**Kick-off: 5-inch FPV quadcopter**

Our dealers want a ready-built, tuned 5-inch FPV quadcopter for freestyle pilots. These people fly aerobatics through a nose camera, crash often and expect to fly again the same day. Plan for 300 a year.

It must take what pilots and dealers already stock:
- three-blade 5.1 x 3.6 inch propellers with a 5 mm bore
- six-cell packs, 21 to 25.2 V, with XT60 plugs, held by 20 mm straps
- a digital camera 19 mm wide with M2 side threads
- a video transmitter 33 mm square, with M2 threads on a 20 mm square and two antennas
- control boards on the 30.5 mm M3 pattern, and motors on the 16 mm M3 pattern

Targets:
- Carry 0.35 kg of battery and action camera.
- Give 14.5 N of thrust a rotor at full throttle on a full pack.
- Weigh no more than 500 g without the battery.
- Fit a 330 mm square with propellers on.
- Let the pilot set the camera by hand anywhere from level to 55 degrees up.
- Take a landing or tumble on one corner at 20 times flying weight. Propellers and bearings may be spent; structure and shafts must not bend.
- Let a dealer exchange one damaged rotor and its support with hand tools and a soldering iron, leaving the control boards in place.
- Work in dry air up to 40 °C, from dusty ground and grass.
- Stop all rotors on the pilot's switch or when the radio link is lost.

We are a small machining and electronics shop. We cannot work carbon laminate or print soft plastics, and dedicated tooling needs at least 1,000 pieces a year behind it.

## Design

**1. Turn the brief into loads**

My specification budget is 380 g without the battery. Adding up the pieces gives about 435 g, so I size with the heavier figure.
- Flying weight: (0.435 + 0.35) x 9.81 = 7.7 N.
- Full thrust: 4 x 14.5 = 58 N, or 7.5 times the weight.
- Corner landing: 20 x 7.7 = about 155 N on one corner.

The landing, at ten times a rotor's thrust, sizes the structure.

**2. Set the rotors on a compact square**

The motors stand on a 235 mm diagonal, 166.2 mm apart. The 129.5 mm propeller discs clear each other by 36.6 mm and sweep a 296 mm square. Diagonal pairs turn the same way, so yaw comes from speed differences alone.

The 330 mm limit would allow motors 200 mm apart. That puts each motor 141 mm from the centre and raises the landing stress in the same arm from about 345 to 460 MPa, close to yield. The wider frame loses.

A frame cut in one piece saves screws, but one bent arm scraps it and the boards must come off. I use four separate arms.

**3. Make the arm survive, and make it leave**

Without laminate, 7075-T6 aluminium gives the best strength for its mass in sheet that we can rout. The arm is 5 mm thick and 10.2 mm wide at its waist, with a pocket 4 mm deep in its underside.

The skid's sole meets the ground about 21.5 mm beyond the motor. The critical section is at the pocket's inner end, 68 mm from the centre, with a modulus of about 32 mm³. Stress is 155 x 71 / 32 = about 345 MPa, against a yield near 500, so the arm bends at about 225 N. A 4 mm arm with the same 1 mm skin has about 20.5 mm³ there and would reach about 535 MPa.

Two M3 screws hold each arm between the bottom and mid plates. The tapered roots nest with 0.04 mm between them and locate each other. The board stack's screw heads lie flush in the mid plate, so an arm slides out beneath them. The body posts stand off the diagonals, so arms come in two hands.

**4. Stack the body in three decks**

- The 2 mm bottom plate runs forward as the camera deck.
- The 2.5 mm mid plate runs back as the video deck. It is 6061, soft enough to flow into the four clinch nuts for the inner arm screws.
- The 3 mm top plate carries the battery, with strap slots of 23 x 2.5 mm.

Standoffs of 20 and 27.5 mm join them. Windows and pockets remove metal between the screws.

**5. Drive each propeller directly**

A gearbox would add mass and wear, and the motor reaches the speed without one. At full thrust a propeller needs about 0.17 N m at 30,000 rpm. The bought stator, 23 x 6.5 mm and 1,985 rpm a volt, gives 4.8 mN m an ampere, so 35 A gives 0.168 N m. That leaves no torque margin. Back-EMF is 30,000 / 1,985 = 15.1 V, below even an empty pack's 21 V.

The continuous 0.096 N m gives 14.5 x 0.096 / 0.168 = 8.3 N of thrust. Hovering fully loaded takes 1.9 N on average and about 2.1 N at the rear, as the payload sits 12.5 mm behind the centre.

We turn the base, bell, flux ring and shaft ourselves. Fourteen magnets stand in pockets that set their pitch. Two 4 x 9 x 4 mm bearings sit 8 mm apart, centre to centre. An O-ring, washer and M2 screw hold the rotor in and take up end play. Thrust passes through that O-ring, so its life needs a test.

A 155 N side blow on the shaft's tip gives 155 x 19.3 / 6.2 = about 480 MPa in the journal at the upper bearing's centre, against some 900 MPa yield. The upper bearing sees 155 x 27.3 / 8 = 530 N and is likely to be spent, as the brief allows.

**6. Feed four motors through one plug**

Mechanical power at full throttle is 4 x 0.168 x 3,142 = 2.1 kW, or 84 A at 25.2 V before losses. I estimate up to 120 A for seconds, through a 60 A plug. The flight controller therefore holds the ten-second mean to 60 A. There is no fuse; the plug is the only isolator.

Two 12 AWG leads and a 470 µF capacitor share the speed controller's pads. Three 20 AWG leads run to a small board on each arm, and three more to the motor. Those joints are where a dealer disconnects an arm.

The video unit's cable bows aside over the stack, with slack for the camera's whole tilt. Led forward, the receiver's whip would end just over the edge of the front right disc, about 7 mm above the blades. Bent into them it could cost the radio link in the air and drop the craft on someone, so its guide holds it upright along its length, in a nylon tube 4.7 mm outside the disc; reception that way has to be tested. A tumble can break the tube, so the pilot must look at it before each flight and not fly with it broken.

**7. Hold the camera by friction**

Two 2 mm side plates stand in slots in the decks. Each side has 1.5 mm of room for a 2 mm rubber washer, and that squeeze holds any angle from 6 degrees down to 65 up. Detents would limit the pilot to steps.

**8. Spend the one mould on the skids**

Four skids a craft make 1,200 a year, enough for a tool. Moulded TPU gives under impact, and its hollow foot gives further. Steel sleeves carry the screw load, which would otherwise squeeze the TPU.

The bumper, tray and holders are needed 300 times a year each, so they are printed in PA12. Nylon stretches little, so collars are reamed to grip their standoffs, and catches hold the buzzer and video antennas.

**Making**

- Plates and arms: routed sheet, anodised. Slot corners are relieved for the cutter.
- Standoffs, bases, bells, rings, shafts: turned. Bases and bells are then milled; shafts are hardened and ground.
- Skids: moulded, with draft from the arm's underside.
- Holders, bumper, tray: nylon powder printing. The whip's tube is drilled clear of powder.
- Pads, tapes, washers: cut from sheet.
- Control boards and arm boards: our own.
- Bought: stators, magnets, bearings, propellers, camera, video unit, receiver, buzzer, antennas, plug, strap and screws.

**Assembly and service**

1. Build and balance the rotors; fit bearings and stators to the bases.
2. Lay the bottom plate over its four arm screws. Add the arms, mid plate and short standoffs.
3. Fit the bumper with the two long standoffs, then the motors and skids.
4. Fit the arm boards and speed controller. Set the capacitor in its holder, and solder it and the battery leads while their pads lie open.
5. Add the flight controller, video unit, receiver, camera and the other holders. Thread the whip up its tube and fix it at the foot with a drop of silicone.
6. Close with the top plate; fit pad and strap.
7. Check motor directions and the failsafe, then fit the propellers.

To exchange an arm, remove two screws from below and unsolder three leads.

**Check against the brief**

- Stocked parts and hole patterns: met, with 5 mm propeller shafts, an XT60 plug, 23 mm slots for 20 mm straps, room for the 19 mm camera and 33 mm video unit, and holes on 20, 30.5 and 16 mm.
- Payload 0.35 kg: met; hover needs at most about 2.1 N a rotor against 8.3 N continuous.
- Thrust 14.5 N: to be tested, as torque has no margin. The motor's 0.168 N m only just matches the propeller's 0.17 or so; if the test falls short, a stator with more torque an ampere must be chosen.
- Mass: met, about 435 g against 500 g. It is over my own 380 g budget, the price of aluminium; that specification must be corrected.
- Size: met, 296 mm against 330 mm.
- Camera: met, 6 degrees down to 65 up, where level to 55 up is asked.
- Corner landing: arm and shaft hold by calculation; decks, joints and skids to be tested. The whip's tube may break, and the craft must then stay down until its guide is replaced. The brief lets only propellers and bearings be spent, so this stays open: the tube must bend in a tumble and spring back, yet stay clear of the blades in flight, or the dealers be asked to take the guide as a spare.
- Exchange of a rotor and arm: met, by two screws and three soldered leads, with the control boards left in place.
- 40 °C, dust and grass: to be tested. Bearings have only their shields. The speed controller relies on flight air, at an estimated 110 °C under heavy load, and must not run at power on a bench without a fan. Someone will do it all the same, so the board senses its own temperature and throttles the motors back before it burns, but never below what the loaded craft needs to hover and steer; the threshold has to be found by test, and may cost thrust on a hot day. No craft may be released until it is set.
- Stop on switch or lost link: to be tested on every craft.

One further open point: I estimate the arm's first bending mode at 128 to 143 Hz. Loaded hover turns the rotors at about 180 Hz, so they cross that mode at low throttle. Flight tuning must deal with it, and the vibration be measured before release; if that fails, the arm's section must change to shift the mode.

design.py (build123d, millimetres) builds the pieces and their assembly, and ends with product, the parts list, where each made piece names the folder of its shop programs. Its other words: bodies: what moves as one, the first standing still; joins: how the copies of a body hold; joints: a tree, each at 0 in the pose drawn; holds_by: the pair that keeps a setting, or hand, or load; cables: drawn only; order: each copy with the way it comes from, and how far; show: about six seconds of the product at work; in_place: wound, tied or threaded where it sits; yearly: how many are made in a year; spec: the ratings, loads, sizes and flows of such a product; drives: what moves each axis; tools: tool points with their payload; balances: it walks, flies, swims or balances. Part 1 of 2:

FILE: design.py
"""5-inch FPV freestyle quadcopter. The nose is +y, the craft's right is +x."""
import math

from build123d import *


# ---- Frame: a true X, four arms clamped between a bottom plate (camera deck) and a mid plate (video deck)
DIAGONAL = 235
MOTOR_R = DIAGONAL / 2
ARM_ANGLE = 45
ARM_T, DECK_T, TOP_T, CAMERA_PLATE_T = 5, 2.5, 3, 2
BOTTOM_T = 2
ARM_Z = 11
BOTTOM_Z = ARM_Z - BOTTOM_T
MID_Z = ARM_Z + ARM_T
DECK_Z = MID_Z + DECK_T
SHORT_POST = 20
TOP_Z = DECK_Z + SHORT_POST
ROOF_Z = TOP_Z + TOP_T
LONG_POST = TOP_Z - ARM_Z
POST_D, POST_WAIST_D, POST_END, POST_TAPER, POST_THREAD = 5.5, 5, 5, 0.8, 7.5
POST_X, POST_Y = 24.6, 22
NOSE_POST_X, NOSE_POST_Y = 13, 57
TAIL_POST_Y = -59.5
M3, M3_CORE, M2, M2_CORE = 3, 2.5, 2, 1.6
M3_HOLE, M3_CLOSE, M2_HOLE, M3_SINK_D = 3.2, 3.1, 2.2, 6.72  # the close holes set the arms on their screws
PRESS_NUT_HOLE = 4.2  # the M3 clinch nut's hole; the soft plate flows into its undercut
LEAD_IN, EDGE_CHAMFER = 0.3, 0.4
ROOT_SCREW_R = 13  # the arm's inner screw
STACK_PITCH = 30.5  # the 30.5 x 30.5 M3 flight-stack pattern
MOTOR_PCD = 16  # the 16 mm M3 motor pattern
MOTOR_RELIEF_D, DECK_HOLE_D = 9.5, 10
SLOT_L, SLOT_W = 23, 2.5  # for a 20 mm battery strap
STRAP_FRONT_Y, STRAP_REAR_Y = 10, -35
SLOT_YS = (STRAP_FRONT_Y, STRAP_REAR_Y, -40.5, -46)
TIE_SLOT_L, TIE_SLOT_W, TIE_SLOT_AT, TIE_SLOT_ANGLE = 5.5, 1.8, (5, -53), -58
LEAD_HOLE_Y, LEAD_HOLE_D = 19.3, 11.5
TAB_X, TAB_Y, TAB_L, TAB_PLAY, TAB_TIP = 12, 41.5, 4, 0.06, 0.6
SHEET_PLAY = 0.15  # across a mortise, where the tab is as thick as its sheet comes
SHOULDER_PROUD = 0.04  # each end of a camera plate stands this far beyond the standoffs, so that their screws clamp it
RELIEF_L, RELIEF_W, DOGBONE_D = 12.5, 1.5, 1.2
MORTISE_WEB = 1.2  # between a mortise and the slots in line with it, so that it holds its tab
KEY_X, KEY_D, KEY_H = 17, 3, 1.8  # the pegs that clock the buzzer's and the capacitor's holders in the top plate

# Outlines are belts round circles (x, y, r), anticlockwise; r is negative where the edge is hollow. A symmetric outline is given by one half.
TAIL = [(0, -64.6, 1.3), (6.3, -65.3, -3.6), (12.5, -54.4, 2.5)]
TOP_EDGE = [*TAIL, (21.3, -39.5, -5), (POST_X, -POST_Y, 5), (26.5, -7, -8), (23.5, 11, -5), (POST_X, POST_Y, 4.7), (24.6, 33, -6),
            (NOSE_POST_X, NOSE_POST_Y, 3.7), (4.3, 53, -5), (0, 44.5, -1.5)]
TOP_WINDOW = [(0, 28.5, 1.6), (6.3, 34.8, 1.2)]
EAR_R, NOSE_EAR_R = 6.3, 4.3
WAIST = [(POST_X, -POST_Y, EAR_R), (25, -7, -6), (25, 7, -6), (POST_X, POST_Y, EAR_R)]
MID_EDGE = [*TAIL, (14.5, -50, 3), (22.5, -33.5, -5), *WAIST, (9, 29, -8)]
MID_WINDOW = [(4.5, -52, 2), (10, -48, -3), (12.5, -42.5, 2), (12.5, -34.5, 2), (10, -29, -3), (4.5, -25.5, 2)]
NOSE = [(NOSE_POST_X, NOSE_POST_Y, NOSE_EAR_R), (5.8, 65.3, -4), (0, 64, 1.5)]
BOTTOM_EDGE = [(9, -29, -8), *WAIST, (23.5, 33.5, -5), (13.5, 44, 5), *NOSE]
BOTTOM_WINDOW = [(5.5, 40.5, 2), (5.5, 53, 2), (0, 56, 2)]
ARM_TIP = [(MOTOR_R + 5.2, -10.8, 1.2), (MOTOR_R + 0.5, 23.6, 35), (MOTOR_R + 22.5, -1.3, 2)]
ARM_ROOT = [(3, 0, 2.1), (5, -2, 2.1), (17, -6.1, -2)]  # the four roots nest with 0.04 between them and clock each other
ARM_EDGE = [*ARM_ROOT, (31, -3, 4.8), (49, -45.3, -40), (59, -7.2, -2), (63, -6.5, 1.5), (67, -7.1, -2), (81, -65.1, -60),
            (MOTOR_R - 6, -11, 1), (MOTOR_R - 1.8, -10.6, -2), (MOTOR_R + 0.3, -10.6, -2), *ARM_TIP]
ARM_WINDOW = [(MOTOR_R + 12.5, -3.6, 1.6), (MOTOR_R + 17.5, 0, 1.8)]
CAMERA_PLATE_Y = (33, 52)

ROOT_WINDOW = [(19, 0, 1.7), (24.5, 0, 2.3)]  # a key reaches the stack screw through it
ARM_POCKET, ARM_SKIN = [(68, 0, 1.6), (82, -32.3, -30), (106.3, -7, 1.6)], 1
END_WINDOW = [(0, 10.5, 2), (5, 15.5, 2)]  # between two arms, at the front and the rear
SIDE_WINDOW = [(10.3, 0, 1.8), (13.7, -3.4, 1.8)]
DECK_WINDOW = [(11.5, 22.5, 2), (13.5, 24, 2), (13.5, 30.5, 2), (11.5, 30.5, 2)]
PAD_WINDOW_X, PAD_WINDOW_YS, POCKET_CORNER = (1.1, 15.3), ((-29.8, -10.1), (-7.9, 3.8)), 1.6
TOP_POCKETS = [[(9, 15, 1.6), (14.5, 15, 1.6), (KEY_X, POST_Y, -3.2), (14.8, 29.6, 1.6), (7, 29.6, 1.6), (5.5, 27.5, 1.6), (0, LEAD_HOLE_Y, -7.4)],
               [(9.5, -53.5, 1.6), (11.5, -53.5, 1.6), (11.8, -50.5, 1.6), (8.7, -50.5, 1.6)]]
NOSE_POCKET, TOP_SKIN = [(7.3, 39.3, 1.6), (7.3, 45, 1.6), (0, 44.5, -3.2)], 0.8
CAMERA_PLATE_WINDOW = [(36, 27, 1), (39.5, 27, 1), (48.5, 32.2, 1), (48.5, 34.3, 1), (36, 34.3, 1)]

# ---- Motor: 2306.5 outrunner, 12 teeth and 14 poles; heights from the arm's top face
BASE_D, BASE_T, SCALLOP_D, SCALLOP_R = 22, 3, 9, 12
SHOULDER_D, TUBE_D, TUBE_TOP, TUBE_STEP_D = 12.4, 11, 14, 8
BEARING_BORE, BEARING_D, BEARING_W, BEARING_RING_D, BEARING_CORNER = 4, 9, 4, 5.6, 0.15  # 684 ball bearing
LOW_BEARING_Z = 2
HIGH_BEARING_Z = TUBE_TOP - BEARING_W
STATOR_D, STATOR_H, STATOR_Z, TEETH, TOOTH_W, YOKE_D, SHOE_T, SLOT_GAP = 23, 6.5, 7, 12, 1.7, 13.4, 0.7, 1.3
COIL_R, TURN_W, COIL_OVERHANG, COIL_WIDTHS = 6.9, 0.92, 1.3, (3.4, 3.9, 4.4, 4.9)
POLES, AIR_GAP, MAGNET_H, MAGNET_ARC = 14, 0.25, 7.5, 21
COMB_H, COMB_PLAY, COMB_CORNER = 0.75, 0.2, 1  # the end of each magnet stands in a pocket of the bell, whose play its glue fills
PUTTY_W, PUTTY_T, PUTTY_ARC = 1.1, 0.6, 14  # a dab under the light side of the rim balances each rotor to 0.03 g mm
GLUE_GAP = 0.06
RING_D, RING_T, RING_GRIP = 27.5, 1.2, 0.04  # the ring carries the magnets' flux at under 1.7 T, and is pressed in, so that it runs true
BELL_D, BELL_Z, RING_TOP, WEB_Z, RIM_Z, SEAT_Z = 29.1, 6.5, 13.75, 15.2, 16.3, 18.3
MAGNET_TOP = RING_TOP + COMB_H
SEAT_D, RIM_BORE, RIM_FLAT_D, HUB_BORE, RIM_CHAMFER = 12, 24.4, 26, 5.5, 0.5
SPOKES, SPOKE_W, WINDOW_INNER, WINDOW_OUTER, WINDOW_CORNER = 6, 2, 6.2, 12.1, 1.1
STUD_D, STUD_PITCH, SHAFT_TOP, THREAD_Z = 5, 0.8, 31.3, 23  # M5 propeller shaft
FLANGE_D, FLANGE_Z, HUB_GRIP, COLLAR_D = 7, 14.4, 0.03, 5.4
SEAT_GRIP, JOURNAL_PLAY = 0.012, 0.012  # the outer rings are pressed in; the rotor slides in and pulls off by hand
O_RING_CORD, O_RING_ROOM, END_WASHER_T = 1, 0.8, 0.5  # the O-ring takes up the bearings' end play
SHAFT_FOOT = LOW_BEARING_Z - O_RING_ROOM
END_THREAD, END_HOLE, SHAFT_HOLLOW_D, SHAFT_HOLLOW = 5, 6.5, 2.5, 15
SLEEVE_R, SLEEVE_L, SLEEVE_W, SLEEVE_WALL = 94, 9, 6.6, 0.3

# ---- Propeller: 5.1 x 3.6 inch, three blades; 14.5 N of thrust for 0.17 N m at 30,000 rpm
BLADES, HUB_D, HUB_H, PROP_BORE, HUB_DRAFT = 3, 13, 6.5, 5.1, 1
POCKET_D, POCKET_R, POCKET_DEPTH = 1.8, 4.5, 4.5
# radius, trailing y, leading y, trailing z, leading z, thickness, camber
BLADE = [(4, -3.2, 4.6, 1.5, 5.0, 2.2, 0.1), (10, -4.2, 6.6, 1.0, 5.4, 1.9, 0.3), (16, -5.4, 8.3, 0.7, 5.7, 1.7, 0.4), (22, -5.6, 9.5, 0.6, 5.8, 1.5, 0.4),
         (28, -4.8, 10.2, 0.6, 5.8, 1.4, 0.4), (34, -3.7, 10.4, 0.7, 5.8, 1.3, 0.4), (40, -2.7, 10.2, 1.1, 5.8, 1.2, 0.35), (46, -1.8, 9.5, 1.9, 5.5, 1.1, 0.3),
         (52, -1.1, 8.2, 2.6, 5.2, 0.95, 0.2), (58, -0.7, 6.2, 3.2, 4.9, 0.8, 0.15), (64.7, -0.4, 3.1, 3.7, 4.5, 0.55, 0.1)]
BLADE_EDGE_T = 0.3
# name, angle of its arm, sense seen from above, angle of the first blade
ROTORS = [("front right", ARM_ANGLE, 1, 26), ("front left", 180 - ARM_ANGLE, -1, 30.5), ("rear left", 180 + ARM_ANGLE, 1, 90), ("rear right", -ARM_ANGLE, -1, 96.5)]

# ---- Guards and holders
FIT, END_PLAY = 0.2, 0.3
GRIP, REAM_STOCK = 0.05, 0.05  # bores that grip are drawn as printed, and then cut this much larger
GRIP_L, GRIP_AT = 3, 2.2  # a reamed ring in each collar grips its standoff, this far from the end
CATCH_W, CATCH_SLIT, CATCH_ROOT, BARB, BARB_L = 5, 0.5, 2.5, 0.8, 2  # nylon does not stretch round what it holds as TPU does, so it has catches
BARB_ROOM, BARB_LAND = 0.3, 0.2  # an antenna's barb stands this far past its end face, so that it drops in every print
RIB_D, RIB_L, RIB_CRUSH = 1.4, 11, 0.04  # three ribs in each socket grip the antenna
TOE_L, FINGER_W, FINGER_T = 2, 7, 2.6  # the fingers at the buzzer and the capacitor bear 20 N
SKID_WALL, SKID_FLOOR, SKID_RIM, SKID_PAD, SKID_PAD_X, SKID_EDGE = 2.3, 2.5, 0.3, 0.7, 17.5, 1
SKID_DRAFT, SKID_GRIP = 1, 0.04  # it is stretched over the arm's nose, and stays there until its screws come
SKID_HOOK = [(3.4, -12.2, 1.9), (-0.4, -9.9, 1.1)]
LIMITER_D, LIMITER_L, LIMITER_SQUEEZE, SKID_SINK_D, SKID_RELIEF_D = 4, 2, 0.2, 6.2, 6.5  # the outer motor screws bear on metal sleeves in the skid's floor
SKID_FOOT, SKID_HEEL_X, SKID_HEEL_R, SKID_SOLE_R = [(12, -7, 3.5), (20.5, -0.6, 6.2)], 11.5, 9, 2
SKID_CELL = [(15.3, -5.5, 1.4), (21.2, -3.1, 1.4), (22.4, -2.1, 1.4), (15.3, -2.1, 1.4)]  # the foot is hollow on both sides of a rib, so that it gives
BUMPER_WALL, BUMPER_FLOOR, BUMPER_RIM, BUMPER_Y = 2.4, 2.5, 2, 51
BUMPER_NOSE = [(6.4, 66.7, -3), (0, 66.7, 1.2)]
SLEEVE_D, KEY_ARM_D, KEY_ARM_H = 8.4, 4.8, 2.5
HOLDER_Y, HOLDER_W, HOLDER_OUT, HOLDER_IN = -56.2, 26.8, 0.8, 1.1
LIP_SPAN, LIP_W, LIP_H, LIP_OVER = 30.6, 3, 6, 1.5
SOCKET_AT, SOCKET_D, SOCKET_L, SOCKET_FLOOR, SOCKET_TILTS, COAX_HOLE = (8.4, -60, 26), 14.2, 17.5, 1.3, (25, -18), 4
SOCKET_MOUTH_D, SOCKET_TAPER = 13.3, 5
CLIP_H, TALL_CLIP_H, EYE_X, EYE_Y, EYE_Z, EYE_D, EYE_W = 6.3, 15.5, 10, 62.6, 15.3, 3.8, 3
FORK, FORK_GAP = [(10.5, 52.5, 1), (16.4, 52.3, 1.3)], 4.3  # two prongs behind each clip straddle the camera plate's edge
GUIDE_D, GUIDE_H, GUIDE_LIP, GUIDE_TUBE_D, GUIDE_HOLE = 11.4, 4.2, 1.5, 4.4, 2
WHIP_AT, WHIP_L = (20, 49), 31  # it stands outside the propeller's disc, a quarter of a wave above the top plate
CAP_PITCH = 5  # the leads of a 10 mm radial can
CAP_AT, CAP_D, CAP_H, CAP_RING_D, CAP_RING_H, CAP_ARM_H = (-19.5, 29.5, 22), 10, 16, 13.2, 9, 4.5
BUZZER_AT, BUZZER_SIZE, CRADLE_WALL, CRADLE_H, CRADLE_FLOOR = (23.7, 35.5, 25.5), (9, 9, 14), 1.2, 4, 2.6
CRADLE_BACK_H = 10.5  # the walls behind the buzzer and opposite its catch, which keep it upright
TAB_BLOCK_AT, TAB_BLOCK = (20.8, 41.6), (3.4, 2.4, 5)  # the lug on the cradle's front
SOUNDER_D, SOUNDER_L, SOUNDER_Z = 8.6, 4, 8.4
BAND_D, BAND_Z, BAND_H = 9.4, 14, 2

# ---- Battery pad and strap
PAD_T = 3
PAD_EDGE = [(9.5, -33.5, -2.5), (13.5, -37, 1.4), (15, -37, 1.4), (21.5, -24, -5), (15.8, -18, 2), (16.8, -13, 1), (15.5, -9, -1), (17.3, -5, 1), (13.9, 11, 1.7), (9.5, 7, -2)]
STRAP_W, STRAP_T, STITCH_X, STITCH_W, CROSS_STITCH_Y = 20, 1.5, 7, 0.6, 6.5
STRAP_TURN = STRAP_T / 2 + 0.5
STRAP_LOOP = [(STRAP_FRONT_Y - STRAP_TURN, TOP_Z + 0.5, STRAP_TURN), (3, 68, 10), (0, 80, 11.7), (0, 53, 36), (STRAP_REAR_Y + STRAP_TURN, TOP_Z + 0.5, STRAP_TURN)]
BUCKLE_AT, BUCKLE_LEAN, BUCKLE_W, BUCKLE_H, BUCKLE_WIRE = (0, 12.2, 76.2), 6, 25.6, 17.4, 1.8
STRAP_TAIL = [(14.4, 67), (12.2, 46), (10.5, 46), (12.6, 67)]

# ---- Boards
BOARD_T, STACK_HOLE, STACK_NUT_H = 1.6, 4, 2.4
GROMMET_D, GROMMET_FLANGE = 6, 2.5
GROMMET_H = 2 * GROMMET_FLANGE + BOARD_T
GROMMET_Z = DECK_Z + STACK_NUT_H
ESC_Z = GROMMET_Z + GROMMET_FLANGE
FC_Z = ESC_Z + GROMMET_H
ESC_W, ESC_REAR, ESC_FRONT, ESC_TONGUE_W, ESC_TONGUE, BOARD_CORNER = 43, -19, 19, 17, 24.5, 3.5
PHASE_X, PHASE_YS = 19.5, (2, 6, 10)
BATTERY_PADS = {"plus": (-4, 21), "minus": (4, 21)}
PHASE_HOLE, BATTERY_HOLE = 1.6, 2.8  # plated, for 20 and 12 AWG
FC_W = 37
# JST SH sockets: the middle of the mouth
ESC_SOCKET, FC_ESC_SOCKET = (0, -17.5), (6, -17.5)  # under the speed controller, and on top of the flight controller, where it opens over the video unit
FC_VIDEO_SOCKET, FC_RADIO_SOCKET = (-17.5, -4), (6, 17.5)
SOCKET_H, SOCKET_PITCH, SH_PLUG_OUT = 2.9, 1, 2
LINK_R, LINK_L, LINK_W, LINK_PITCH, LINK_PAD_X, TAPE_T = 63.5, 35, 8.4, 2.6, 15, 1  # the boards on the arms
SOLDER_SIZE = (3.4, 2.1, 1.9)

# ---- Video and radio
CAMERA_AT, CAMERA_TILT, CAMERA_RANGE = (0, 45.8, 25), 20, (-6, 65)
CAMERA_W, CAMERA_BACK, CAMERA_FACE, CAMERA_FRONT_W, LENS_D, BARREL_D, LENS_TIP, GLASS_D = 19, 7.5, 4.5, 16.6, 13.3, 15, 17, 8  # a 19 mm micro camera
CAMERA_SLACK = 13  # its cable bows this far aside over the stack, which pays out the whole tilt
WASHER_D, WASHER_T = 7, 2  # rubber, drawn at its free thickness; the screws squeeze it by a quarter, and its friction keeps the tilt
WASHER_ROOM = TAB_X - CAMERA_PLATE_T / 2 - CAMERA_W / 2
VIDEO_Y, VIDEO_W, VIDEO_H, VIDEO_PITCH, TRAY_T, TRAY_WINDOW = -38.5, 33, 10, 20, 1.5, 14  # 20 x 20 M2 pattern
VIDEO_Z = DECK_Z + TRAY_T
STUB_D, STUB_L = 11, 15
UFL_AT, UFL_D, UFL_H, UFL_TAIL = (12.6, 2), 2, 1.2, 3  # the U.FL antenna sockets on top of the video unit
DIPOLE_L, DIPOLE_D = 59, 1.2
RECEIVER_Y, RECEIVER_SIZE = 31, (18, 11, 3.5)
PLUG_AT, PLUG_HEADING, PLUG_RISE, PLUG_ROLL = (-33.4, 7.2, 35.6), 211, 34, 28
PLUG_W, PLUG_T, PLUG_L, PLUG_COVER_L, PLUG_PITCH = 15.6, 8.1, 23.5, 8, 7.2  # XT60
PLUG_COLLAR, PLUG_LATCH, COVER_TAPER = 1.5, (7, 1.2), 4
PLUG_MOUTH, PIN_D, CUP_D, CUP_Z = 8, 3.5, 4.2, 4
BATTERY_LEAD_D, PHASE_LEAD_D, TAIL_D, SIGNAL_LEAD_D, COAX_D = 4, 1.7, 1.4, 0.7, 1.1  # 12, 20, 22 and 30 AWG
# The corners that the three phase leads of one arm round, inside its standoff
REAR_WAYS = [[(20.6, 4.9, 27), (20.3, 13, 30.7), (20.2, 23, 30.6), (22, 28, 23.2), (28.6, 26.7, 19.9)],
             [(19.4, 8.8, 27.5), (20.2, 14, 28.4), (19.9, 22, 28.2), (20.4, 28, 22.5), (26.8, 29, 19.3)],
             [(19.5, 12, 26), (20.2, 17, 26), (18.5, 23.5, 25.8), (18.8, 29, 21.2), (25, 31.5, 19.3)]]
FRONT_WAYS = [[(20, 4, 21.8), (20.6, 8, 19.6), (20.9, 15, 19.5), (18.8, 20, 19.4), (20.3, 26, 19.6), (26, 28.4, 19.5)],
              [(19.4, 8, 21.3), (19.2, 11.7, 20.4), (19.6, 16, 21), (17.4, 20, 20.4), (18, 27.6, 19.6), (25.3, 30, 19.4)],
              [(19.9, 12.7, 22.4), (20.2, 16.3, 22.5), (18.2, 20, 22.4), (15.5, 25, 20), (18, 30.5, 19.4), (24, 32, 19.3)]]

ON_FLOOR = (Align.CENTER, Align.CENTER, Align.MIN)
HANGING = (Align.CENTER, Align.CENTER, Align.MAX)


def both(x, y):
    return [(x, y), (-x, y)]


def corners(x, y):
    return [(x, y), (-x, y), (-x, -y), (x, -y)]


def polar(r, angle):
    return r * math.cos(math.radians(angle)), r * math.sin(math.radians(angle))


POSTS = corners(POST_X, POST_Y)
NOSE_POSTS = both(NOSE_POST_X, NOSE_POST_Y)
TAIL_POST = (0, TAIL_POST_Y)
ROOT_SCREWS = [polar(ROOT_SCREW_R, angle) for _, angle, _, _ in ROTORS]
STACK_SCREWS = corners(STACK_PITCH / 2, STACK_PITCH / 2)
VIDEO_SCREWS = [(x, VIDEO_Y + y) for x, y in corners(VIDEO_PITCH / 2, VIDEO_PITCH / 2)]
MOTOR_SCREWS = corners(*polar(MOTOR_PCD / 2, 45))
INNER_SCREWS, OUTER_SCREWS = ([(x, y) for x, y in MOTOR_SCREWS if side * x > 0] for side in (-1, 1))
ARM_POST = polar(math.hypot(POST_X, POST_Y), math.degrees(math.atan2(POST_Y, POST_X)) - ARM_ANGLE)
MORTISES = both(TAB_X, TAB_Y)
MORTISE_W, MORTISE_L = CAMERA_PLATE_T + SHEET_PLAY, TAB_L + TAB_PLAY
DOGBONES = [(x + u, y + v) for x, y in MORTISES for u, v in corners(MORTISE_W / 2, MORTISE_L / 2)]
KEYS = both(KEY_X, POST_Y)
LINK_PADS = [spot for k in (-1, 0, 1) for spot in both(LINK_PAD_X, k * LINK_PITCH)]


# ---- Outlines
def about_y(half):
    """A whole outline from its right half."""
    return half + [(-x, y, r) for x, y, r in reversed(half) if x]


def about_x(half):
    """A whole outline from its lower half."""
    return half + [(x, -y, r) for x, y, r in reversed(half) if y]


def pair(circles):
    """An outline and its mirror image in the y axis."""
    return [circles, [(-x, y, r) for x, y, r in reversed(circles)]]


def abreast(circles):
    """An outline and its mirror image in the x axis."""
    return [circles, [(x, -y, r) for x, y, r in reversed(circles)]]


def belt_arcs(circles, grow=0):
    """The arcs (centre, radius, first angle, sweep) of a belt round the circles, moved outward by grow; straights join them."""
    headings = [math.atan2(b[1] - a[1], b[0] - a[0]) - math.asin((b[2] - a[2]) / math.dist(a[:2], b[:2])) for a, b in zip(circles, circles[1:] + circles[:1])]
    arcs = []
    for k, (x, y, r) in enumerate(circles):
        side = math.copysign(1, r)
        sweep = side * (side * (headings[k] - headings[k - 1]) % math.tau)
        arcs.append(((x, y), abs(r) + side * grow, math.degrees(headings[k - 1]) - side * 90, math.degrees(sweep)))
    return arcs


def belt(circles, grow=0):
    """The face inside such a belt."""
    spots = [[Vector(centre) + Vector(polar(r, first + part * sweep)) for part in (0, 0.5, 1)] for centre, r, first, sweep in belt_arcs(circles, grow)]
    edges = []
    for arc, following in zip(spots, spots[1:] + spots[:1]):
        edges += [Edge.make_three_point_arc(*arc), Edge.make_line(arc[2], following[0])]
    return Face(Wire(edges))


def arm_edge():
    return about_x(ARM_EDGE)


def end_windows():
    front = about_y(END_WINDOW)
    return [front, [(-x, -y, r) for x, y, r in front]]


def bottom_windows():
    return [about_y(BOTTOM_WINDOW), *end_windows(), *pair(about_x(SIDE_WINDOW)), *pair(DECK_WINDOW)]


def pad_windows():
    inner, outer = PAD_WINDOW_X
    return [window for rear, front in PAD_WINDOW_YS for window in pair(oblong(outer - inner, front - rear, POCKET_CORNER, (inner + outer) / 2, (rear + front) / 2))]


def top_pockets():
    return [about_y(NOSE_POCKET), *(pocket for right in TOP_POCKETS for pocket in pair(right))]


def relief_slots():
    near, far, r = TAB_L / 2 + MORTISE_WEB, RELIEF_L / 2, RELIEF_W / 2
    return [[(x, y + side * (near + r), r), (x, y + side * (far - r), r)] for x, y in MORTISES for side in (1, -1)]


def camera_plate_edge():
    """y and z. A round-tipped tab above and below, each with a relief at both roots and a shoulder on either side."""
    rear, front = CAMERA_PLATE_Y
    a, b, z, relief = TAB_Y - TAB_L / 2, TAB_Y + TAB_L / 2, ARM_Z - SHOULDER_PROUD, 0.9

    def end(length):
        return [(rear + 1, z + 1, 1), (a - 2 * relief - 0.6, z + 0.5, 0.5), (a - relief, z + 0.3, -relief), (a + TAB_TIP, ARM_Z - length + TAB_TIP, TAB_TIP),
                (b - TAB_TIP, ARM_Z - length + TAB_TIP, TAB_TIP), (b + relief, z + 0.3, -relief), (b + 2 * relief + 0.6, z + 0.5, 0.5), (front - 2, z + 2, 2)]

    return end(BOTTOM_T) + upside_down(end(TOP_T))


def upside_down(circles):
    return [(y, ARM_Z + TOP_Z - z, r) for y, z, r in reversed(circles)]


def camera_plate_windows():
    return [CAMERA_PLATE_WINDOW, upside_down(CAMERA_PLATE_WINDOW)]


def bell_window():
    """The window that is centred on +x, between two spokes."""
    half = math.radians(180 / SPOKES)
    off = SPOKE_W / 2 + WINDOW_CORNER
    inner, outer = WINDOW_INNER + WINDOW_CORNER, WINDOW_OUTER - WINDOW_CORNER
    near, far = [(*polar(r, -math.degrees(half - math.asin(off / r))), WINDOW_CORNER) for r in (inner, outer)]
    return about_x([near, far, (1, 0, WINDOW_OUTER - 1)])


def magnet_pocket():
    """The pocket that is centred on +x; it is open toward the axis."""
    off = COMB_CORNER - COMB_PLAY / 2
    return about_x([(*polar(r, math.degrees(math.asin(off / r)) - MAGNET_ARC / 2), COMB_CORNER) for r in (STATOR_D / 2, RING_D / 2 - COMB_CORNER - 0.05)])


def esc_edge():
    x, r = ESC_W / 2 - BOARD_CORNER, BOARD_CORNER
    return about_y([(x, ESC_REAR + r, r), (x, ESC_FRONT - r, r), (ESC_TONGUE_W / 2 + 2, ESC_FRONT + 2, -2), (ESC_TONGUE_W / 2 - 2, ESC_TONGUE - 2, 2)])


def oblong(length, width, r, x=0, y=0):
    return [(x + u, y + v, r) for u, v in corners(length / 2 - r, width / 2 - r)]


def fc_edge():
    return oblong(FC_W, FC_W, BOARD_CORNER)


def link_edge():
    return oblong(LINK_L, LINK_W, 1)


def receiver_edge():
    return oblong(*RECEIVER_SIZE[:2], 1)


def turned(profile):
    """The half section (r, z) of a round piece."""
    with BuildSketch(Plane.XZ) as half:
        Polygon(*profile, align=None)
    return half.sketch


def from_below(spots):
    return [Pos(x, y) * Rot(180, 0, 0) for x, y in spots]


def make_arm():
    with BuildPart() as arm:
        with BuildSketch():
            add(belt(arm_edge()))
            add(belt(about_x(ARM_WINDOW)), mode=Mode.SUBTRACT)
        extrude(amount=ARM_T)
        chamfer(arm.edges().group_by(Axis.Z)[-1], EDGE_CHAMFER)
        with BuildSketch():
            add(belt(ROOT_WINDOW))
        extrude(amount=ARM_T, mode=Mode.SUBTRACT)
        with BuildSketch():
            add(belt(about_x(ARM_POCKET)))
        extrude(amount=ARM_T - ARM_SKIN, mode=Mode.SUBTRACT)
        with Locations(*from_below([(ROOT_SCREW_R, 0), ARM_POST])):
            CounterSinkHole(M3_CLOSE / 2, M3_CLOSE / 2 + LEAD_IN, counter_sink_angle=90)
        with Locations(*[(MOTOR_R + x, y) for x, y in MOTOR_SCREWS]):
            Hole(M3_CLOSE / 2)
        with Locations((MOTOR_R, 0)):
            Hole(MOTOR_RELIEF_D / 2)
    return arm.part


def make_mirrored_arm():
    with BuildPart() as arm:
        add(mirror(make_arm(), Plane.XZ, mode=Mode.PRIVATE))
    return arm.part


def mortise():
    """What a tab needs of a plate; its mouth, with a lead-in, is at z = 0."""
    with BuildPart() as cut:
        with BuildSketch():
            Rectangle(MORTISE_W, MORTISE_L)
            with Locations(*corners(MORTISE_W / 2, MORTISE_L / 2)):
                Circle(DOGBONE_D / 2)
        extrude(amount=TOP_T)
        with BuildSketch():
            Rectangle(MORTISE_W + 2 * LEAD_IN, MORTISE_L + 2 * LEAD_IN)
        extrude(amount=LEAD_IN, taper=45)
    return cut.part


def make_bottom_plate():
    with BuildPart() as plate:
        with BuildSketch():
            add(belt(about_y(BOTTOM_EDGE)))
            add([belt(window) for window in bottom_windows()], mode=Mode.SUBTRACT)
        extrude(amount=BOTTOM_T)
        Hole(DECK_HOLE_D / 2)
        with Locations(*POSTS, *NOSE_POSTS, *ROOT_SCREWS, *STACK_SCREWS):
            Hole(M3_CLOSE / 2)
        with Locations(*[Pos(x, y, BOTTOM_T) * Rot(180, 0, 0) for x, y in MORTISES]):
            add(mortise(), mode=Mode.SUBTRACT)
    return plate.part


def make_mid_plate():
    with BuildPart() as plate:
        with BuildSketch():
            add(belt(about_y(MID_EDGE)))
            add([belt(window) for window in (about_y(MID_WINDOW), *end_windows())], mode=Mode.SUBTRACT)
        extrude(amount=DECK_T)
        Hole(DECK_HOLE_D / 2)
        with Locations(*from_below([*POSTS, TAIL_POST])):
            CounterSinkHole(M3_CLOSE / 2, M3_CLOSE / 2 + LEAD_IN, counter_sink_angle=90)
        with Locations(*ROOT_SCREWS):
            Hole(PRESS_NUT_HOLE / 2)
        with Locations(*VIDEO_SCREWS):
            Hole(M2_HOLE / 2)
        with Locations(*from_below(STACK_SCREWS)):  # the stack screws lie flush, so an arm slides out past them
            CounterSinkHole(M3_CLOSE / 2, M3_SINK_D / 2, counter_sink_angle=90)
    return plate.part


def make_top_plate():
    with BuildPart() as plate:
        with BuildSketch():
            add(belt(about_y(TOP_EDGE)))
            add(belt(about_y(TOP_WINDOW)), mode=Mode.SUBTRACT)
            with Locations((0, LEAD_HOLE_Y)):
                Circle(LEAD_HOLE_D / 2, mode=Mode.SUBTRACT)
            with Locations(*[(0, y) for y in SLOT_YS]):
                SlotOverall(SLOT_L, SLOT_W, mode=Mode.SUBTRACT)
        extrude(amount=TOP_T)
        chamfer(plate.edges().group_by(Axis.Z)[-1], EDGE_CHAMFER)
        with BuildSketch():
            add([belt(window) for window in (*pad_windows(), *relief_slots())])
            for side in (1, -1):
                with Locations((side * TIE_SLOT_AT[0], TIE_SLOT_AT[1])):
                    SlotOverall(TIE_SLOT_L, TIE_SLOT_W, rotation=side * TIE_SLOT_ANGLE)
        extrude(amount=TOP_T, mode=Mode.SUBTRACT)
        with BuildSketch():
            add([belt(pocket) for pocket in top_pockets()])
        extrude(amount=TOP_T - TOP_SKIN, mode=Mode.SUBTRACT)
        with Locations(*MORTISES):
            add(mortise(), mode=Mode.SUBTRACT)
        with Locations(*from_below(KEYS)):
            CounterSinkHole((KEY_D + FIT) / 2, (KEY_D + FIT) / 2 + LEAD_IN, TOP_T - TOP_SKIN, counter_sink_angle=90)
        with Locations(*POSTS[:2], *NOSE_POSTS):
            Hole(M3_HOLE / 2)
        with Locations(*[(x, y, TOP_T) for x, y in (*POSTS[2:], TAIL_POST)]):
            CounterSinkHole(M3_HOLE / 2, M3_SINK_D / 2, counter_sink_angle=90)
    return plate.part


def make_camera_plate():
    with BuildPart() as plate:
        with BuildSketch():
            add(belt(camera_plate_edge()))
            add([belt(window) for window in camera_plate_windows()], mode=Mode.SUBTRACT)
        extrude(amount=CAMERA_PLATE_T)
        with Locations(CAMERA_AT[1:]):
            Hole(M2_HOLE / 2)
    return plate.part


def standoff(length):
    r, waist = POST_D / 2, POST_WAIST_D / 2
    low = [(M3_CORE / 2, POST_THREAD), (M3 / 2, POST_THREAD), (M3 / 2, 0.2), (M3 / 2 + 0.2, 0), (r - LEAD_IN, 0), (r, LEAD_IN), (r, POST_END), (waist, POST_END + POST_TAPER)]
    with BuildPart() as post:
        revolve(turned(low + [(x, length - z) for x, z in reversed(low)]), Axis.Z)
    return post.part


def make_short_standoff():
    return standoff(SHORT_POST)


def make_long_standoff():
    return standoff(LONG_POST)


# ---- Motor
def make_motor_base():
    seat, step, tube_r = (BEARING_D - SEAT_GRIP) / 2, TUBE_STEP_D / 2, (TUBE_D - GLUE_GAP) / 2
    with BuildPart() as base:
        revolve(turned([(seat + LEAD_IN, 0), (BASE_D / 2 - LEAD_IN, 0), (BASE_D / 2, LEAD_IN), (BASE_D / 2, BASE_T), (SHOULDER_D / 2, BASE_T), (SHOULDER_D / 2, STATOR_Z),
                        (tube_r, STATOR_Z), (tube_r, TUBE_TOP - LEAD_IN), (tube_r - LEAD_IN, TUBE_TOP),
                        (seat + LEAD_IN, TUBE_TOP), (seat, TUBE_TOP - LEAD_IN), (seat, HIGH_BEARING_Z), (step, HIGH_BEARING_Z),
                        (step, LOW_BEARING_Z + BEARING_W), (seat, LOW_BEARING_Z + BEARING_W), (seat, LEAD_IN)]), Axis.Z)
        with PolarLocations(SCALLOP_R, 4):  # air and the phase leads pass between the four lugs
            Hole(SCALLOP_D / 2)
        with Locations(*MOTOR_SCREWS):
            Hole(M3 / 2)
    return base.part


def make_bell():
    r = BELL_D / 2
    with BuildPart() as bell:
        revolve(turned([(RING_D / 2, BELL_Z), (r - LEAD_IN, BELL_Z), (r, BELL_Z + LEAD_IN), (r, RIM_Z - RIM_CHAMFER), (r - RIM_CHAMFER, RIM_Z), (RIM_FLAT_D / 2, RIM_Z),
                        (SEAT_D / 2, SEAT_Z), (HUB_BORE / 2, SEAT_Z), (HUB_BORE / 2, WEB_Z + LEAD_IN), (HUB_BORE / 2 + LEAD_IN, WEB_Z), (RIM_BORE / 2, WEB_Z),
                        (RIM_BORE / 2, RING_TOP), (RING_D / 2, RING_TOP)]), Axis.Z)
        with BuildSketch(Plane.XY.offset(RING_TOP)):
            with PolarLocations(0, SPOKES, 180 / SPOKES):
                add(belt(bell_window()))
        extrude(amount=SEAT_Z, mode=Mode.SUBTRACT)
        with BuildSketch(Plane.XY.offset(RING_TOP)):
            with PolarLocations(0, POLES):
                add(belt(magnet_pocket()))
        extrude(amount=COMB_H, mode=Mode.SUBTRACT)
    return bell.part


def make_flux_ring():
    outer, inner = (RING_D + RING_GRIP) / 2, RING_D / 2 - RING_T
    with BuildPart() as ring:
        revolve(turned([(inner, BELL_Z), (outer, BELL_Z), (outer, RING_TOP - LEAD_IN), (outer - LEAD_IN, RING_TOP), (inner, RING_TOP)]), Axis.Z)
    return ring.part


def make_motor_shaft():
    journal, seat, stud = (BEARING_BORE - JOURNAL_PLAY) / 2, (HUB_BORE + HUB_GRIP) / 2, STUD_D / 2
    with BuildPart() as shaft:
        revolve(turned([(0, SHAFT_FOOT), (journal - 0.2, SHAFT_FOOT), (journal, SHAFT_FOOT + LEAD_IN), (journal, TUBE_TOP), (COLLAR_D / 2, TUBE_TOP), (COLLAR_D / 2, FLANGE_Z),
                        (FLANGE_D / 2, FLANGE_Z), (FLANGE_D / 2, WEB_Z), (seat, WEB_Z), (seat, SEAT_Z - 0.6), (stud, SEAT_Z - 0.1),
                        (stud, SHAFT_TOP - 0.5), (stud - 0.5, SHAFT_TOP), (0, SHAFT_TOP)]), Axis.Z)
        fillet(shaft.edges().filter_by(GeomType.CIRCLE).filter_by_position(Axis.Z, TUBE_TOP - 0.01, TUBE_TOP + 0.01).sort_by(SortBy.RADIUS)[0], BEARING_CORNER)
        with Locations((0, 0, SHAFT_TOP)):
            Cylinder(SHAFT_HOLLOW_D / 2, SHAFT_HOLLOW, align=HANGING, mode=Mode.SUBTRACT)
        with Locations((0, 0, SHAFT_FOOT)):
            Cylinder(M2 / 2, END_THREAD, align=ON_FLOOR, mode=Mode.SUBTRACT)
            Cylinder(M2_CORE / 2, END_HOLE, align=ON_FLOOR, mode=Mode.SUBTRACT)
    return shaft.part


def make_stator_core():
    with BuildPart() as core:
        with BuildSketch(Plane.XY.offset(STATOR_Z)):
            Circle(STATOR_D / 2)
            Circle(STATOR_D / 2 - SHOE_T, mode=Mode.SUBTRACT)
            with PolarLocations(STATOR_D / 2, TEETH, 180 / TEETH):
                Rectangle(4 * SHOE_T, SLOT_GAP, mode=Mode.SUBTRACT)
            with PolarLocations(0, TEETH):
                Rectangle(STATOR_D / 2 - SHOE_T / 2, TOOTH_W, align=(Align.MIN, Align.CENTER))
            Circle(YOKE_D / 2)
            Circle(TUBE_D / 2, mode=Mode.SUBTRACT)
        extrude(amount=STATOR_H)
    return core.part


def make_stator_winding():
    with BuildPart() as coil:
        for k, width in enumerate(COIL_WIDTHS):
            with BuildSketch(Plane.YZ.offset(COIL_R + k * TURN_W)):
                with Locations((0, STATOR_Z + STATOR_H / 2)):
                    RectangleRounded(width, STATOR_H + 2 * COIL_OVERHANG - 0.2 * (k % 2), 1.2)
                    Rectangle(TOOTH_W, STATOR_H, mode=Mode.SUBTRACT)
            extrude(amount=TURN_W)
    with BuildPart() as winding:
        with PolarLocations(0, TEETH):
            add(coil.part)
        with BuildSketch(Plane.XY.offset(STATOR_Z - COIL_OVERHANG + 0.2)):  # the wires that cross from coil to coil
            Circle(COIL_R + 0.6)
            Circle(COIL_R - 0.4, mode=Mode.SUBTRACT)
        extrude(amount=0.8)
    return winding.part


def sector(inner, outer, top, height, arc):
    """Part of a ring, centred on +x."""
    with BuildPart() as part:
        revolve(Rot(0, 0, -arc / 2) * turned([(inner, top - height), (outer, top - height), (outer, top), (inner, top)]), Axis.Z, arc)
    return part.part


def make_magnet():
    return sector(STATOR_D / 2 + AIR_GAP, RING_D / 2 - RING_T - GLUE_GAP / 2, MAGNET_TOP, MAGNET_H, MAGNET_ARC)


def make_balancing_putty():
    return sector(RIM_BORE / 2 - PUTTY_W, RIM_BORE / 2, WEB_Z, PUTTY_T, PUTTY_ARC)


def tube(outer, inner, height):
    with BuildPart() as ring:
        Cylinder(outer / 2, height, align=ON_FLOOR)
        Hole(inner / 2)
    return ring.part


def make_bearing_inner():
    with BuildPart() as ring:
        add(tube(BEARING_RING_D, BEARING_BORE, BEARING_W))
        chamfer(ring.edges().filter_by(GeomType.CIRCLE).group_by(SortBy.RADIUS)[0], BEARING_CORNER)
    return ring.part


def make_bearing_outer():
    with BuildPart() as ring:
        Cylinder(BEARING_D / 2, BEARING_W, align=ON_FLOOR)
        chamfer(ring.edges().filter_by(GeomType.CIRCLE), BEARING_CORNER)
        Hole(BEARING_RING_D / 2 + 0.1)
    return ring.part


def make_lead_sleeve():
    height = PHASE_LEAD_D + 0.1 + 2 * SLEEVE_WALL
    with BuildPart() as sleeve:
        with BuildSketch(Plane.YZ):
            with Locations((0, height / 2)):
                RectangleRounded(SLEEVE_W, height, 0.9)
                RectangleRounded(SLEEVE_W - 2 * SLEEVE_WALL, height - 2 * SLEEVE_WALL, 0.6, mode=Mode.SUBTRACT)
        extrude(amount=SLEEVE_L)
    return sleeve.part


# ---- Propeller
def blade_section(x, trail, lead, trail_z, lead_z, thickness, camber):
    """A cambered aerofoil across the blade, thickest a third of the way behind the leading edge."""
    stretch = math.hypot(lead - trail, lead_z - trail_z) / (lead - trail)
    skins = []
    for side in (1, -1):
        crown = (camber + side * (thickness - BLADE_EDGE_T) / 2) * stretch
        skins.append(Edge.make_bezier(*[(x, trail + (lead - trail) * along, trail_z + (lead_z - trail_z) * along + side * BLADE_EDGE_T / 2 * stretch + lift * crown)
                                        for along, lift in ((0, 0), (0.35, 0.9), (0.8, 1.7), (1, 0))]))
    upper, lower = skins
    return Face(Wire([upper, Edge.make_line(upper @ 1, lower @ 1), lower, Edge.make_line(lower @ 0, upper @ 0)]))


def make_propeller_ccw():
    lean = math.tan(math.radians(HUB_DRAFT))
    with BuildPart() as blade:
        loft([blade_section(*row) for row in BLADE])
    with BuildPart() as propeller:
        revolve(turned([(0, 0), (HUB_D / 2, 0), (HUB_D / 2 - lean * HUB_H, HUB_H), (0, HUB_H)]), Axis.Z)
        with PolarLocations(0, BLADES):
            add(blade.part)
        Hole(PROP_BORE / 2)
        with PolarLocations(POCKET_R, 2 * BLADES, 30):
            Cone(POCKET_D / 2, POCKET_D / 2 - lean * POCKET_DEPTH, POCKET_DEPTH, align=ON_FLOOR, mode=Mode.SUBTRACT)
    return propeller.part


def make_propeller_cw():
    with BuildPart() as propeller:
        add(mirror(make_propeller_ccw(), Plane.XZ, mode=Mode.PRIVATE))
    return propeller.part


def drafted(outline, low, high, edge):
    """A slab with rounded edges that is widest at the arm's underside, where the skid's mould parts."""
    with BuildPart() as slab:
        for z in (low, high):
            with BuildSketch(Plane.XY.offset(ARM_Z)):
                add(outline)
            extrude(amount=z - ARM_Z, taper=SKID_DRAFT)
        levels = slab.edges().filter_by(Plane.XY).group_by(Axis.Z)
        fillet(levels[0] + levels[-1], edge)
    return slab.part


def make_skid():
    """Round the motor's axis, with the arm along +x."""
    tip = about_x([(x - MOTOR_R, y, r) for x, y, r in ARM_TIP])
    low, high = ARM_Z - SKID_FLOOR, MID_Z + SKID_RIM
    with BuildPart() as skid:
        add(drafted(belt(tip, SKID_WALL), low, high, SKID_EDGE))
        with BuildPart():  # the nose is padded
            add(drafted(belt(tip, SKID_WALL + SKID_PAD), low - SKID_RIM, high + SKID_RIM, SKID_EDGE + SKID_PAD))
            with BuildSketch(Plane.XZ):
                Polygon((SKID_PAD_X, ARM_Z), (SKID_PAD_X + 0.2, 0), (BASE_D + SKID_PAD_X, 0), (BASE_D + SKID_PAD_X, 2 * ARM_Z), (SKID_PAD_X + 0.2, 2 * ARM_Z), align=None)
            extrude(amount=BASE_D, both=True, mode=Mode.INTERSECT)
        for z in (low + SKID_RIM, MID_Z):  # hooks in the arm's notches
            with BuildSketch(Plane.XY.offset(ARM_Z)):
                add([belt(hook) for hook in abreast(SKID_HOOK)])
            extrude(amount=z - ARM_Z, taper=SKID_DRAFT)
        with BuildSketch(Plane.XY.offset(ARM_Z)):
            with Locations((-MOTOR_R, 0)):
                add(belt(arm_edge(), -SKID_GRIP))
        extrude(amount=2 * ARM_T, mode=Mode.SUBTRACT)
        with BuildPart() as foot:
            with BuildSketch(Plane.XY.offset(low + 1)):
                add(belt(about_x(SKID_FOOT)))
            extrude(amount=-low - 1, taper=SKID_DRAFT)
            fillet(foot.edges().group_by(Axis.Z)[0], SKID_SOLE_R)
            with BuildSketch(Plane.XZ):  # the heel is rounded, so that it slides
                with Locations((SKID_HEEL_X, -0.2)):
                    RectangleRounded(4 * SKID_HEEL_R, 4 * SKID_HEEL_R, SKID_HEEL_R, align=(Align.MIN, Align.MIN))
            extrude(amount=BASE_D, both=True, mode=Mode.INTERSECT)
        with BuildSketch():
            add([belt(cell) for cell in abreast(SKID_CELL)])
        extrude(amount=low, taper=SKID_DRAFT, mode=Mode.SUBTRACT)
        with Locations(*[Pos(x, y, low) * Rot(180, 0, 0) for x, y in OUTER_SCREWS]):
            CounterBoreHole(LIMITER_D / 2 - SKID_GRIP, SKID_SINK_D / 2, SKID_FLOOR - LIMITER_L - LIMITER_SQUEEZE)
        Hole(SKID_RELIEF_D / 2)
    return skid.part


def make_bumper():
    edge = about_y(BOTTOM_EDGE)
    cheeks = [(x, y, r + BUMPER_WALL) for x, y, r in BOTTOM_EDGE[-4:-2]]
    with BuildPart() as bumper:
        with BuildSketch(Plane.XY.offset(BOTTOM_Z - BUMPER_FLOOR)):
            add(belt(about_y(cheeks + BUMPER_NOSE)))
        extrude(amount=BUMPER_FLOOR + BOTTOM_T + BUMPER_RIM)
        fillet(bumper.edges().filter_by(Plane.XY), 1)
        with BuildSketch(Plane.XY.offset(BOTTOM_Z)):
            add(belt(edge, FIT))
        extrude(amount=BOTTOM_T + BUMPER_RIM, mode=Mode.SUBTRACT)
        split(bisect_by=Plane.XZ.offset(-BUMPER_Y), keep=Keep.BOTTOM)
        with Locations(*NOSE_POSTS):
            Hole(M3_HOLE / 2 + 0.1)
    return bumper.part


def socket_planes():
    """The two video antennas look back, the right one upward and the left one downward."""
    x, y, z = SOCKET_AT
    return [Plane((side * x, y, z), x_dir=(1, 0, 0), z_dir=(0, *polar(1, 180 - tilt))) for side, tilt in zip((1, -1), SOCKET_TILTS)]


def post_bore():
    """What a collar leaves free for its standoff, round the middle of its gripping ring."""
    clear, grip = POST_D / 2 + FIT, (POST_D - GRIP - REAM_STOCK) / 2
    half = [(grip, GRIP_L / 2), (clear, GRIP_L / 2 + LEAD_IN), (clear, LONG_POST), (0, LONG_POST)]
    with BuildPart() as bore:
        revolve(turned([(r, -z) for r, z in reversed(half)] + half), Axis.Z)
    return bore.part

def antenna_socket():
    r = SOCKET_D / 2
    with BuildPart() as socket:
        revolve(turned([(0, 0), (r, 0), (r, SOCKET_L - SOCKET_TAPER), (SOCKET_MOUTH_D / 2, SOCKET_L), (0, SOCKET_L)]), Axis.Z)
        rims = socket.edges().filter_by(GeomType.CIRCLE).sort_by(Axis.Z)
        fillet([rims[0], rims[-1]], 0.7)
    return socket.part


def antenna_room():
    """A socket's bore between its ribs and its barb, the way for the lead's plug, and the gap round its tongue."""
    bore, tip, end = (STUB_D + FIT) / 2, STUB_D / 2 - BARB, SOCKET_FLOOR + STUB_L + BARB_ROOM
    with BuildPart() as room:
        with Locations((0, 0, SOCKET_FLOOR)):
            Cylinder(bore, SOCKET_L, align=ON_FLOOR)
            Cylinder(COAX_HOLE / 2, SOCKET_L)
            with PolarLocations((STUB_D + RIB_D) / 2 - RIB_CRUSH, 3, 30):
                Cylinder(RIB_D / 2, RIB_L, align=ON_FLOOR, mode=Mode.SUBTRACT)
        with BuildSketch(Plane.YZ):  # the barb stands square over the antenna's end face
            Polygon((-SOCKET_D / 2, end), (-tip, end), (-tip, end + BARB_LAND), (-bore, SOCKET_L), (-SOCKET_D / 2, SOCKET_L), align=None)
        extrude(amount=CATCH_W / 2, both=True, mode=Mode.SUBTRACT)
        with BuildSketch(Plane.XY.offset(CATCH_ROOT)):
            Circle(SOCKET_D / 2 + CATCH_SLIT)
            Rectangle(CATCH_W + 2 * CATCH_SLIT, SOCKET_D, align=(Align.CENTER, Align.MAX), mode=Mode.INTERSECT)
            with BuildSketch(mode=Mode.SUBTRACT):
                Circle(SOCKET_D / 2)
                Rectangle(CATCH_W, 2 * SOCKET_D, mode=Mode.INTERSECT)
        extrude(amount=SOCKET_L)
    return room.part


def make_tail_holder():
    edge = about_y([*TAIL, (TAIL[-1][0], HOLDER_Y + 10, TAIL[-1][2])])
    with BuildPart() as holder:
        for z in (MID_Z - LIP_OVER - 0.5, ROOF_Z + LIP_OVER - LIP_H):  # lips round the tails of both plates
            with BuildPart() as lip:
                with BuildSketch(Plane.XY.offset(z)) as plan:
                    add(belt(edge, LIP_W))
                    Rectangle(LIP_SPAN, DIAGONAL, mode=Mode.INTERSECT)
                    fillet(plan.vertices().filter_by(lambda v: abs(v.X) > LIP_SPAN / 2 - 0.01), 2)
                extrude(amount=LIP_H)
                fillet(lip.edges().filter_by(Plane.XY), 1.6)
                with BuildSketch(Plane.XY.offset(z)):
                    add(belt(edge, FIT))
                extrude(amount=LIP_H, mode=Mode.SUBTRACT)
        with BuildSketch(Plane.XY.offset(DECK_Z + END_PLAY)):
            add(belt(edge, HOLDER_OUT))
            add(belt(edge, -HOLDER_IN), mode=Mode.SUBTRACT)
            Rectangle(HOLDER_W, DIAGONAL, mode=Mode.INTERSECT)
        extrude(amount=SHORT_POST - END_PLAY)
        split(bisect_by=Plane.XZ.offset(-HOLDER_Y))
        with Locations((*TAIL_POST, DECK_Z + END_PLAY)):
            Cylinder(SLEEVE_D / 2, SHORT_POST - END_PLAY, align=ON_FLOOR)
        with Locations(*socket_planes()):
            add(antenna_socket())
            add(antenna_room(), mode=Mode.SUBTRACT)
        with Locations((*TAIL_POST, TOP_Z - GRIP_AT)):
            add(post_bore(), mode=Mode.SUBTRACT)
    return holder.part


def dipole_clip(side, height):
    """A forked collar on a front standoff, with an eye for the receiver's T antenna."""
    right, left = pair([*FORK, (NOSE_POST_X, NOSE_POST_Y, NOSE_EAR_R)])
    with BuildPart() as clip:
        with BuildSketch(Plane.XY.offset(ARM_Z)):
            add(belt(right if side > 0 else left))
            with Locations((side * (TAB_X + (FORK_GAP - CAMERA_PLATE_T) / 2 - FIT), CAMERA_PLATE_Y[1] + 1)):
                RectangleRounded(FORK_GAP, SLEEVE_D, 0.6, align=(Align.CENTER, Align.MAX), mode=Mode.SUBTRACT)
            with Locations((0, NOSE_POST_Y - 1.5)):  # the camera swings past
                Rectangle(CAMERA_W + 2 * FIT, CAMERA_W, align=(Align.CENTER, Align.MAX), mode=Mode.SUBTRACT)
        extrude(amount=height)
        with BuildSketch(Plane.YZ.offset(side * EYE_X)):
            with Locations(((EYE_Y + NOSE_POST_Y) / 2 + 0.5, EYE_Z)):
                SlotCenterToCenter(EYE_Y - NOSE_POST_Y - 1, EYE_D)
            with Locations((EYE_Y, EYE_Z)):
                Circle((DIPOLE_D - GRIP - REAM_STOCK) / 2, mode=Mode.SUBTRACT)
        extrude(amount=EYE_W / 2, both=True)
        with Locations((side * NOSE_POST_X, NOSE_POST_Y, ARM_Z + GRIP_AT)):
            add(post_bore(), mode=Mode.SUBTRACT)
    return clip.part


def make_antenna_clip():
    return dipole_clip(-1, CLIP_H)


def make_antenna_sleeve():
    return dipole_clip(1, TALL_CLIP_H)


def make_whip_guide():
    """A collar on the right front standoff, with an upright tube for the receiver's whip; the top plate passes down beside it."""
    with BuildPart() as guide:
        with BuildSketch(Plane.XY.offset(TOP_Z - GUIDE_H)):
            add(belt([(NOSE_POST_X, NOSE_POST_Y, GUIDE_D / 2), (*WHIP_AT, GUIDE_TUBE_D / 2 - 0.2)]))
        extrude(amount=GUIDE_H + GUIDE_LIP)
        with Locations((*WHIP_AT, TOP_Z - GUIDE_H)):
            Cylinder(GUIDE_TUBE_D / 2, GUIDE_H + TOP_T + WHIP_L, align=ON_FLOOR)
        with BuildSketch(Plane.XY.offset(TOP_Z)):  # the top plate's ear lies in it
            add(belt(about_y(TOP_EDGE), FIT))
        extrude(amount=TOP_T + 1, mode=Mode.SUBTRACT)
        with Locations((TAB_X, CAMERA_PLATE_Y[1] + FIT, TOP_Z)):
            Box(CAMERA_PLATE_T + 2 * FIT, GUIDE_D, GUIDE_D, align=(Align.CENTER, Align.MAX, Align.CENTER), mode=Mode.SUBTRACT)
        split(bisect_by=Plane.YZ.offset(BARREL_D / 2 + 0.5))
        with Locations((*WHIP_AT, TOP_Z)):
            Hole(GUIDE_HOLE / 2)
        with Locations((*NOSE_POSTS[0], TOP_Z - GRIP_AT)):
            add(post_bore(), mode=Mode.SUBTRACT)
    return guide.part


def key_arm(n):
    """From the top of a front standoff to the peg that stands in the top plate."""
    with BuildPart() as arm:
        with BuildSketch(Plane.XY.offset(TOP_Z)):
            add(belt([(*POSTS[n], SLEEVE_D / 2), (*KEYS[n], KEY_ARM_D / 2)]))
        extrude(amount=-KEY_ARM_H)
        with Locations((*KEYS[n], TOP_Z)):
            Cylinder(KEY_D / 2, KEY_H, align=ON_FLOOR)
        chamfer(arm.edges().group_by(Axis.Z)[-1], LEAD_IN)
    return arm.part


def make_capacitor_holder():
    """The can stands on a toe, whose finger leans on the standoff and stands on the mid plate; the top plate keeps it in."""
    (x, y, z), bore = CAP_AT, (CAP_D + 2 * FIT) / 2
    finger = Pos(x, y) * Rot(0, 0, math.degrees(math.atan2(POST_Y - y, -POST_X - x))) * Pos(bore - TOE_L, 0)
    with BuildPart() as holder:
        with BuildSketch(Plane.XY.offset(TOP_Z)):
            add(belt([(*POSTS[1], SLEEVE_D / 2), (x, y, CAP_RING_D / 2)]))
        extrude(amount=-CAP_ARM_H)
        add(key_arm(1))
        with Locations((x, y, TOP_Z)):
            Cylinder(CAP_RING_D / 2 - 0.1, CAP_RING_H, align=HANGING)
        with Locations(Pos(0, 0, z - CRADLE_WALL) * finger):
            Box(TOE_L + FINGER_T, FINGER_W, TOP_Z - z, align=(Align.MIN, Align.CENTER, Align.MIN))
        with BuildSketch(Plane.XY.offset(DECK_Z + END_PLAY)):  # the phase leads pass round its foot
            with Locations(finger):
                Rectangle(TOE_L + FINGER_T, FINGER_W, align=(Align.MIN, Align.CENTER))
            with Locations(POSTS[1]):
                Circle(SLEEVE_D / 2, mode=Mode.INTERSECT)
        extrude(amount=z - CRADLE_WALL - DECK_Z - END_PLAY)
        with Locations(CAP_AT):
            Cylinder(bore, SHORT_POST, align=ON_FLOOR, mode=Mode.SUBTRACT)
        with Locations((*POSTS[1], TOP_Z - GRIP_AT)):
            add(post_bore(), mode=Mode.SUBTRACT)
    return holder.part


def make_buzzer_holder():
    (x, y, z), (w, length, height) = BUZZER_AT, BUZZER_SIZE
    side, end, top, corner, foot = w / 2 + FIT, length / 2 + FIT, height + FIT, 2 + FIT, z - CRADLE_FLOOR
    with BuildPart() as holder:
        with Locations((*POSTS[0], DECK_Z + END_PLAY)):
            Cylinder(SLEEVE_D / 2, SHORT_POST - END_PLAY, align=ON_FLOOR)
        with Locations((*POSTS[0], DECK_Z + BAND_Z)):
            Cylinder(BAND_D / 2, BAND_H, align=ON_FLOOR)
        add(key_arm(0))
        with BuildPart():  # the cradle
            with BuildSketch(Plane.XY.offset(foot)):
                add(belt(oblong(2 * side, 2 * end, corner, x, y), CRADLE_WALL))
            extrude(amount=CRADLE_FLOOR + CRADLE_BACK_H)
            with BuildSketch(Plane.XY.offset(z + CRADLE_BACK_H)):  # a lead-in
                add(belt(oblong(2 * side, 2 * end, corner, x, y), 2 * LEAD_IN))
            extrude(amount=-BARB_L, taper=20, mode=Mode.SUBTRACT)
            with Locations((x, y + end - corner, z + CRADLE_H)):  # it is low in front, under the sounder
                Box(2 * w, length, height, align=(Align.CENTER, Align.MIN, Align.MIN), mode=Mode.SUBTRACT)
            with Locations((x + side - corner, y, z + CRADLE_H)):  # and on the outer side
                Box(w, 2 * length, height, align=(Align.MIN, Align.CENTER, Align.MIN), mode=Mode.SUBTRACT)
        with Locations((*TAB_BLOCK_AT, foot)):
            Box(*TAB_BLOCK, align=ON_FLOOR)
        with BuildSketch(Plane.XY.offset(foot)):  # the back that ties the cradle to the sleeve
            add(belt([(POST_X + 0.8, POST_Y + 2, 2.5), (x + 2.4, y - 4.8, 2.4)]))
        extrude(amount=TOP_Z - foot)
        with BuildSketch(Plane.XY.offset(z)):
            add(belt(oblong(2 * side, 2 * end, corner, x, y)))
        extrude(amount=SHORT_POST, mode=Mode.SUBTRACT)
        with Locations((x + side - corner, y, z)):  # the catch stands free from the floor up
            Box(w, FINGER_W + 2 * CATCH_SLIT, height, align=(Align.MIN, Align.CENTER, Align.MIN), mode=Mode.SUBTRACT)
        with BuildSketch(Plane.XZ.offset(-y)):  # a catch over the buzzer's top
            with Locations((x + side, z)):
                Polygon((0, -CRADLE_FLOOR), (FINGER_T, -CRADLE_FLOOR), (FINGER_T, 0), (CRADLE_WALL, top + BARB_L), (0, top + BARB_L), (-FIT - BARB, top + LEAD_IN), (-FIT - BARB, top), (0, top),
                        align=None)
        extrude(amount=FINGER_W / 2, both=True)
        with Locations((*POSTS[0], TOP_Z - GRIP_AT)):
            add(post_bore(), mode=Mode.SUBTRACT)
    return holder.part


def make_video_tray():
    with BuildPart() as tray:
        with BuildSketch():
            RectangleRounded(VIDEO_W - 2, VIDEO_W - 2, 3)
            RectangleRounded(TRAY_WINDOW, VIDEO_W - 10, 3, mode=Mode.SUBTRACT)
        extrude(amount=TRAY_T)
        with Locations(*corners(VIDEO_PITCH / 2, VIDEO_PITCH / 2)):
            Hole(M2_HOLE / 2 + 0.1)
    return tray.part


def make_camera_washer():
    return tube(WASHER_D, M2_HOLE + FIT, WASHER_T)


# ---- Sheet goods and boards
def flat(edge, thickness, *holes):
    with BuildPart() as sheet:
        with BuildSketch():
            add(belt(edge))
        extrude(amount=thickness)
        for spots, d in holes:
            with Locations(*spots):
                Hole(d / 2)
    return sheet.part


def make_battery_pad():
    return flat(about_y(PAD_EDGE), PAD_T)
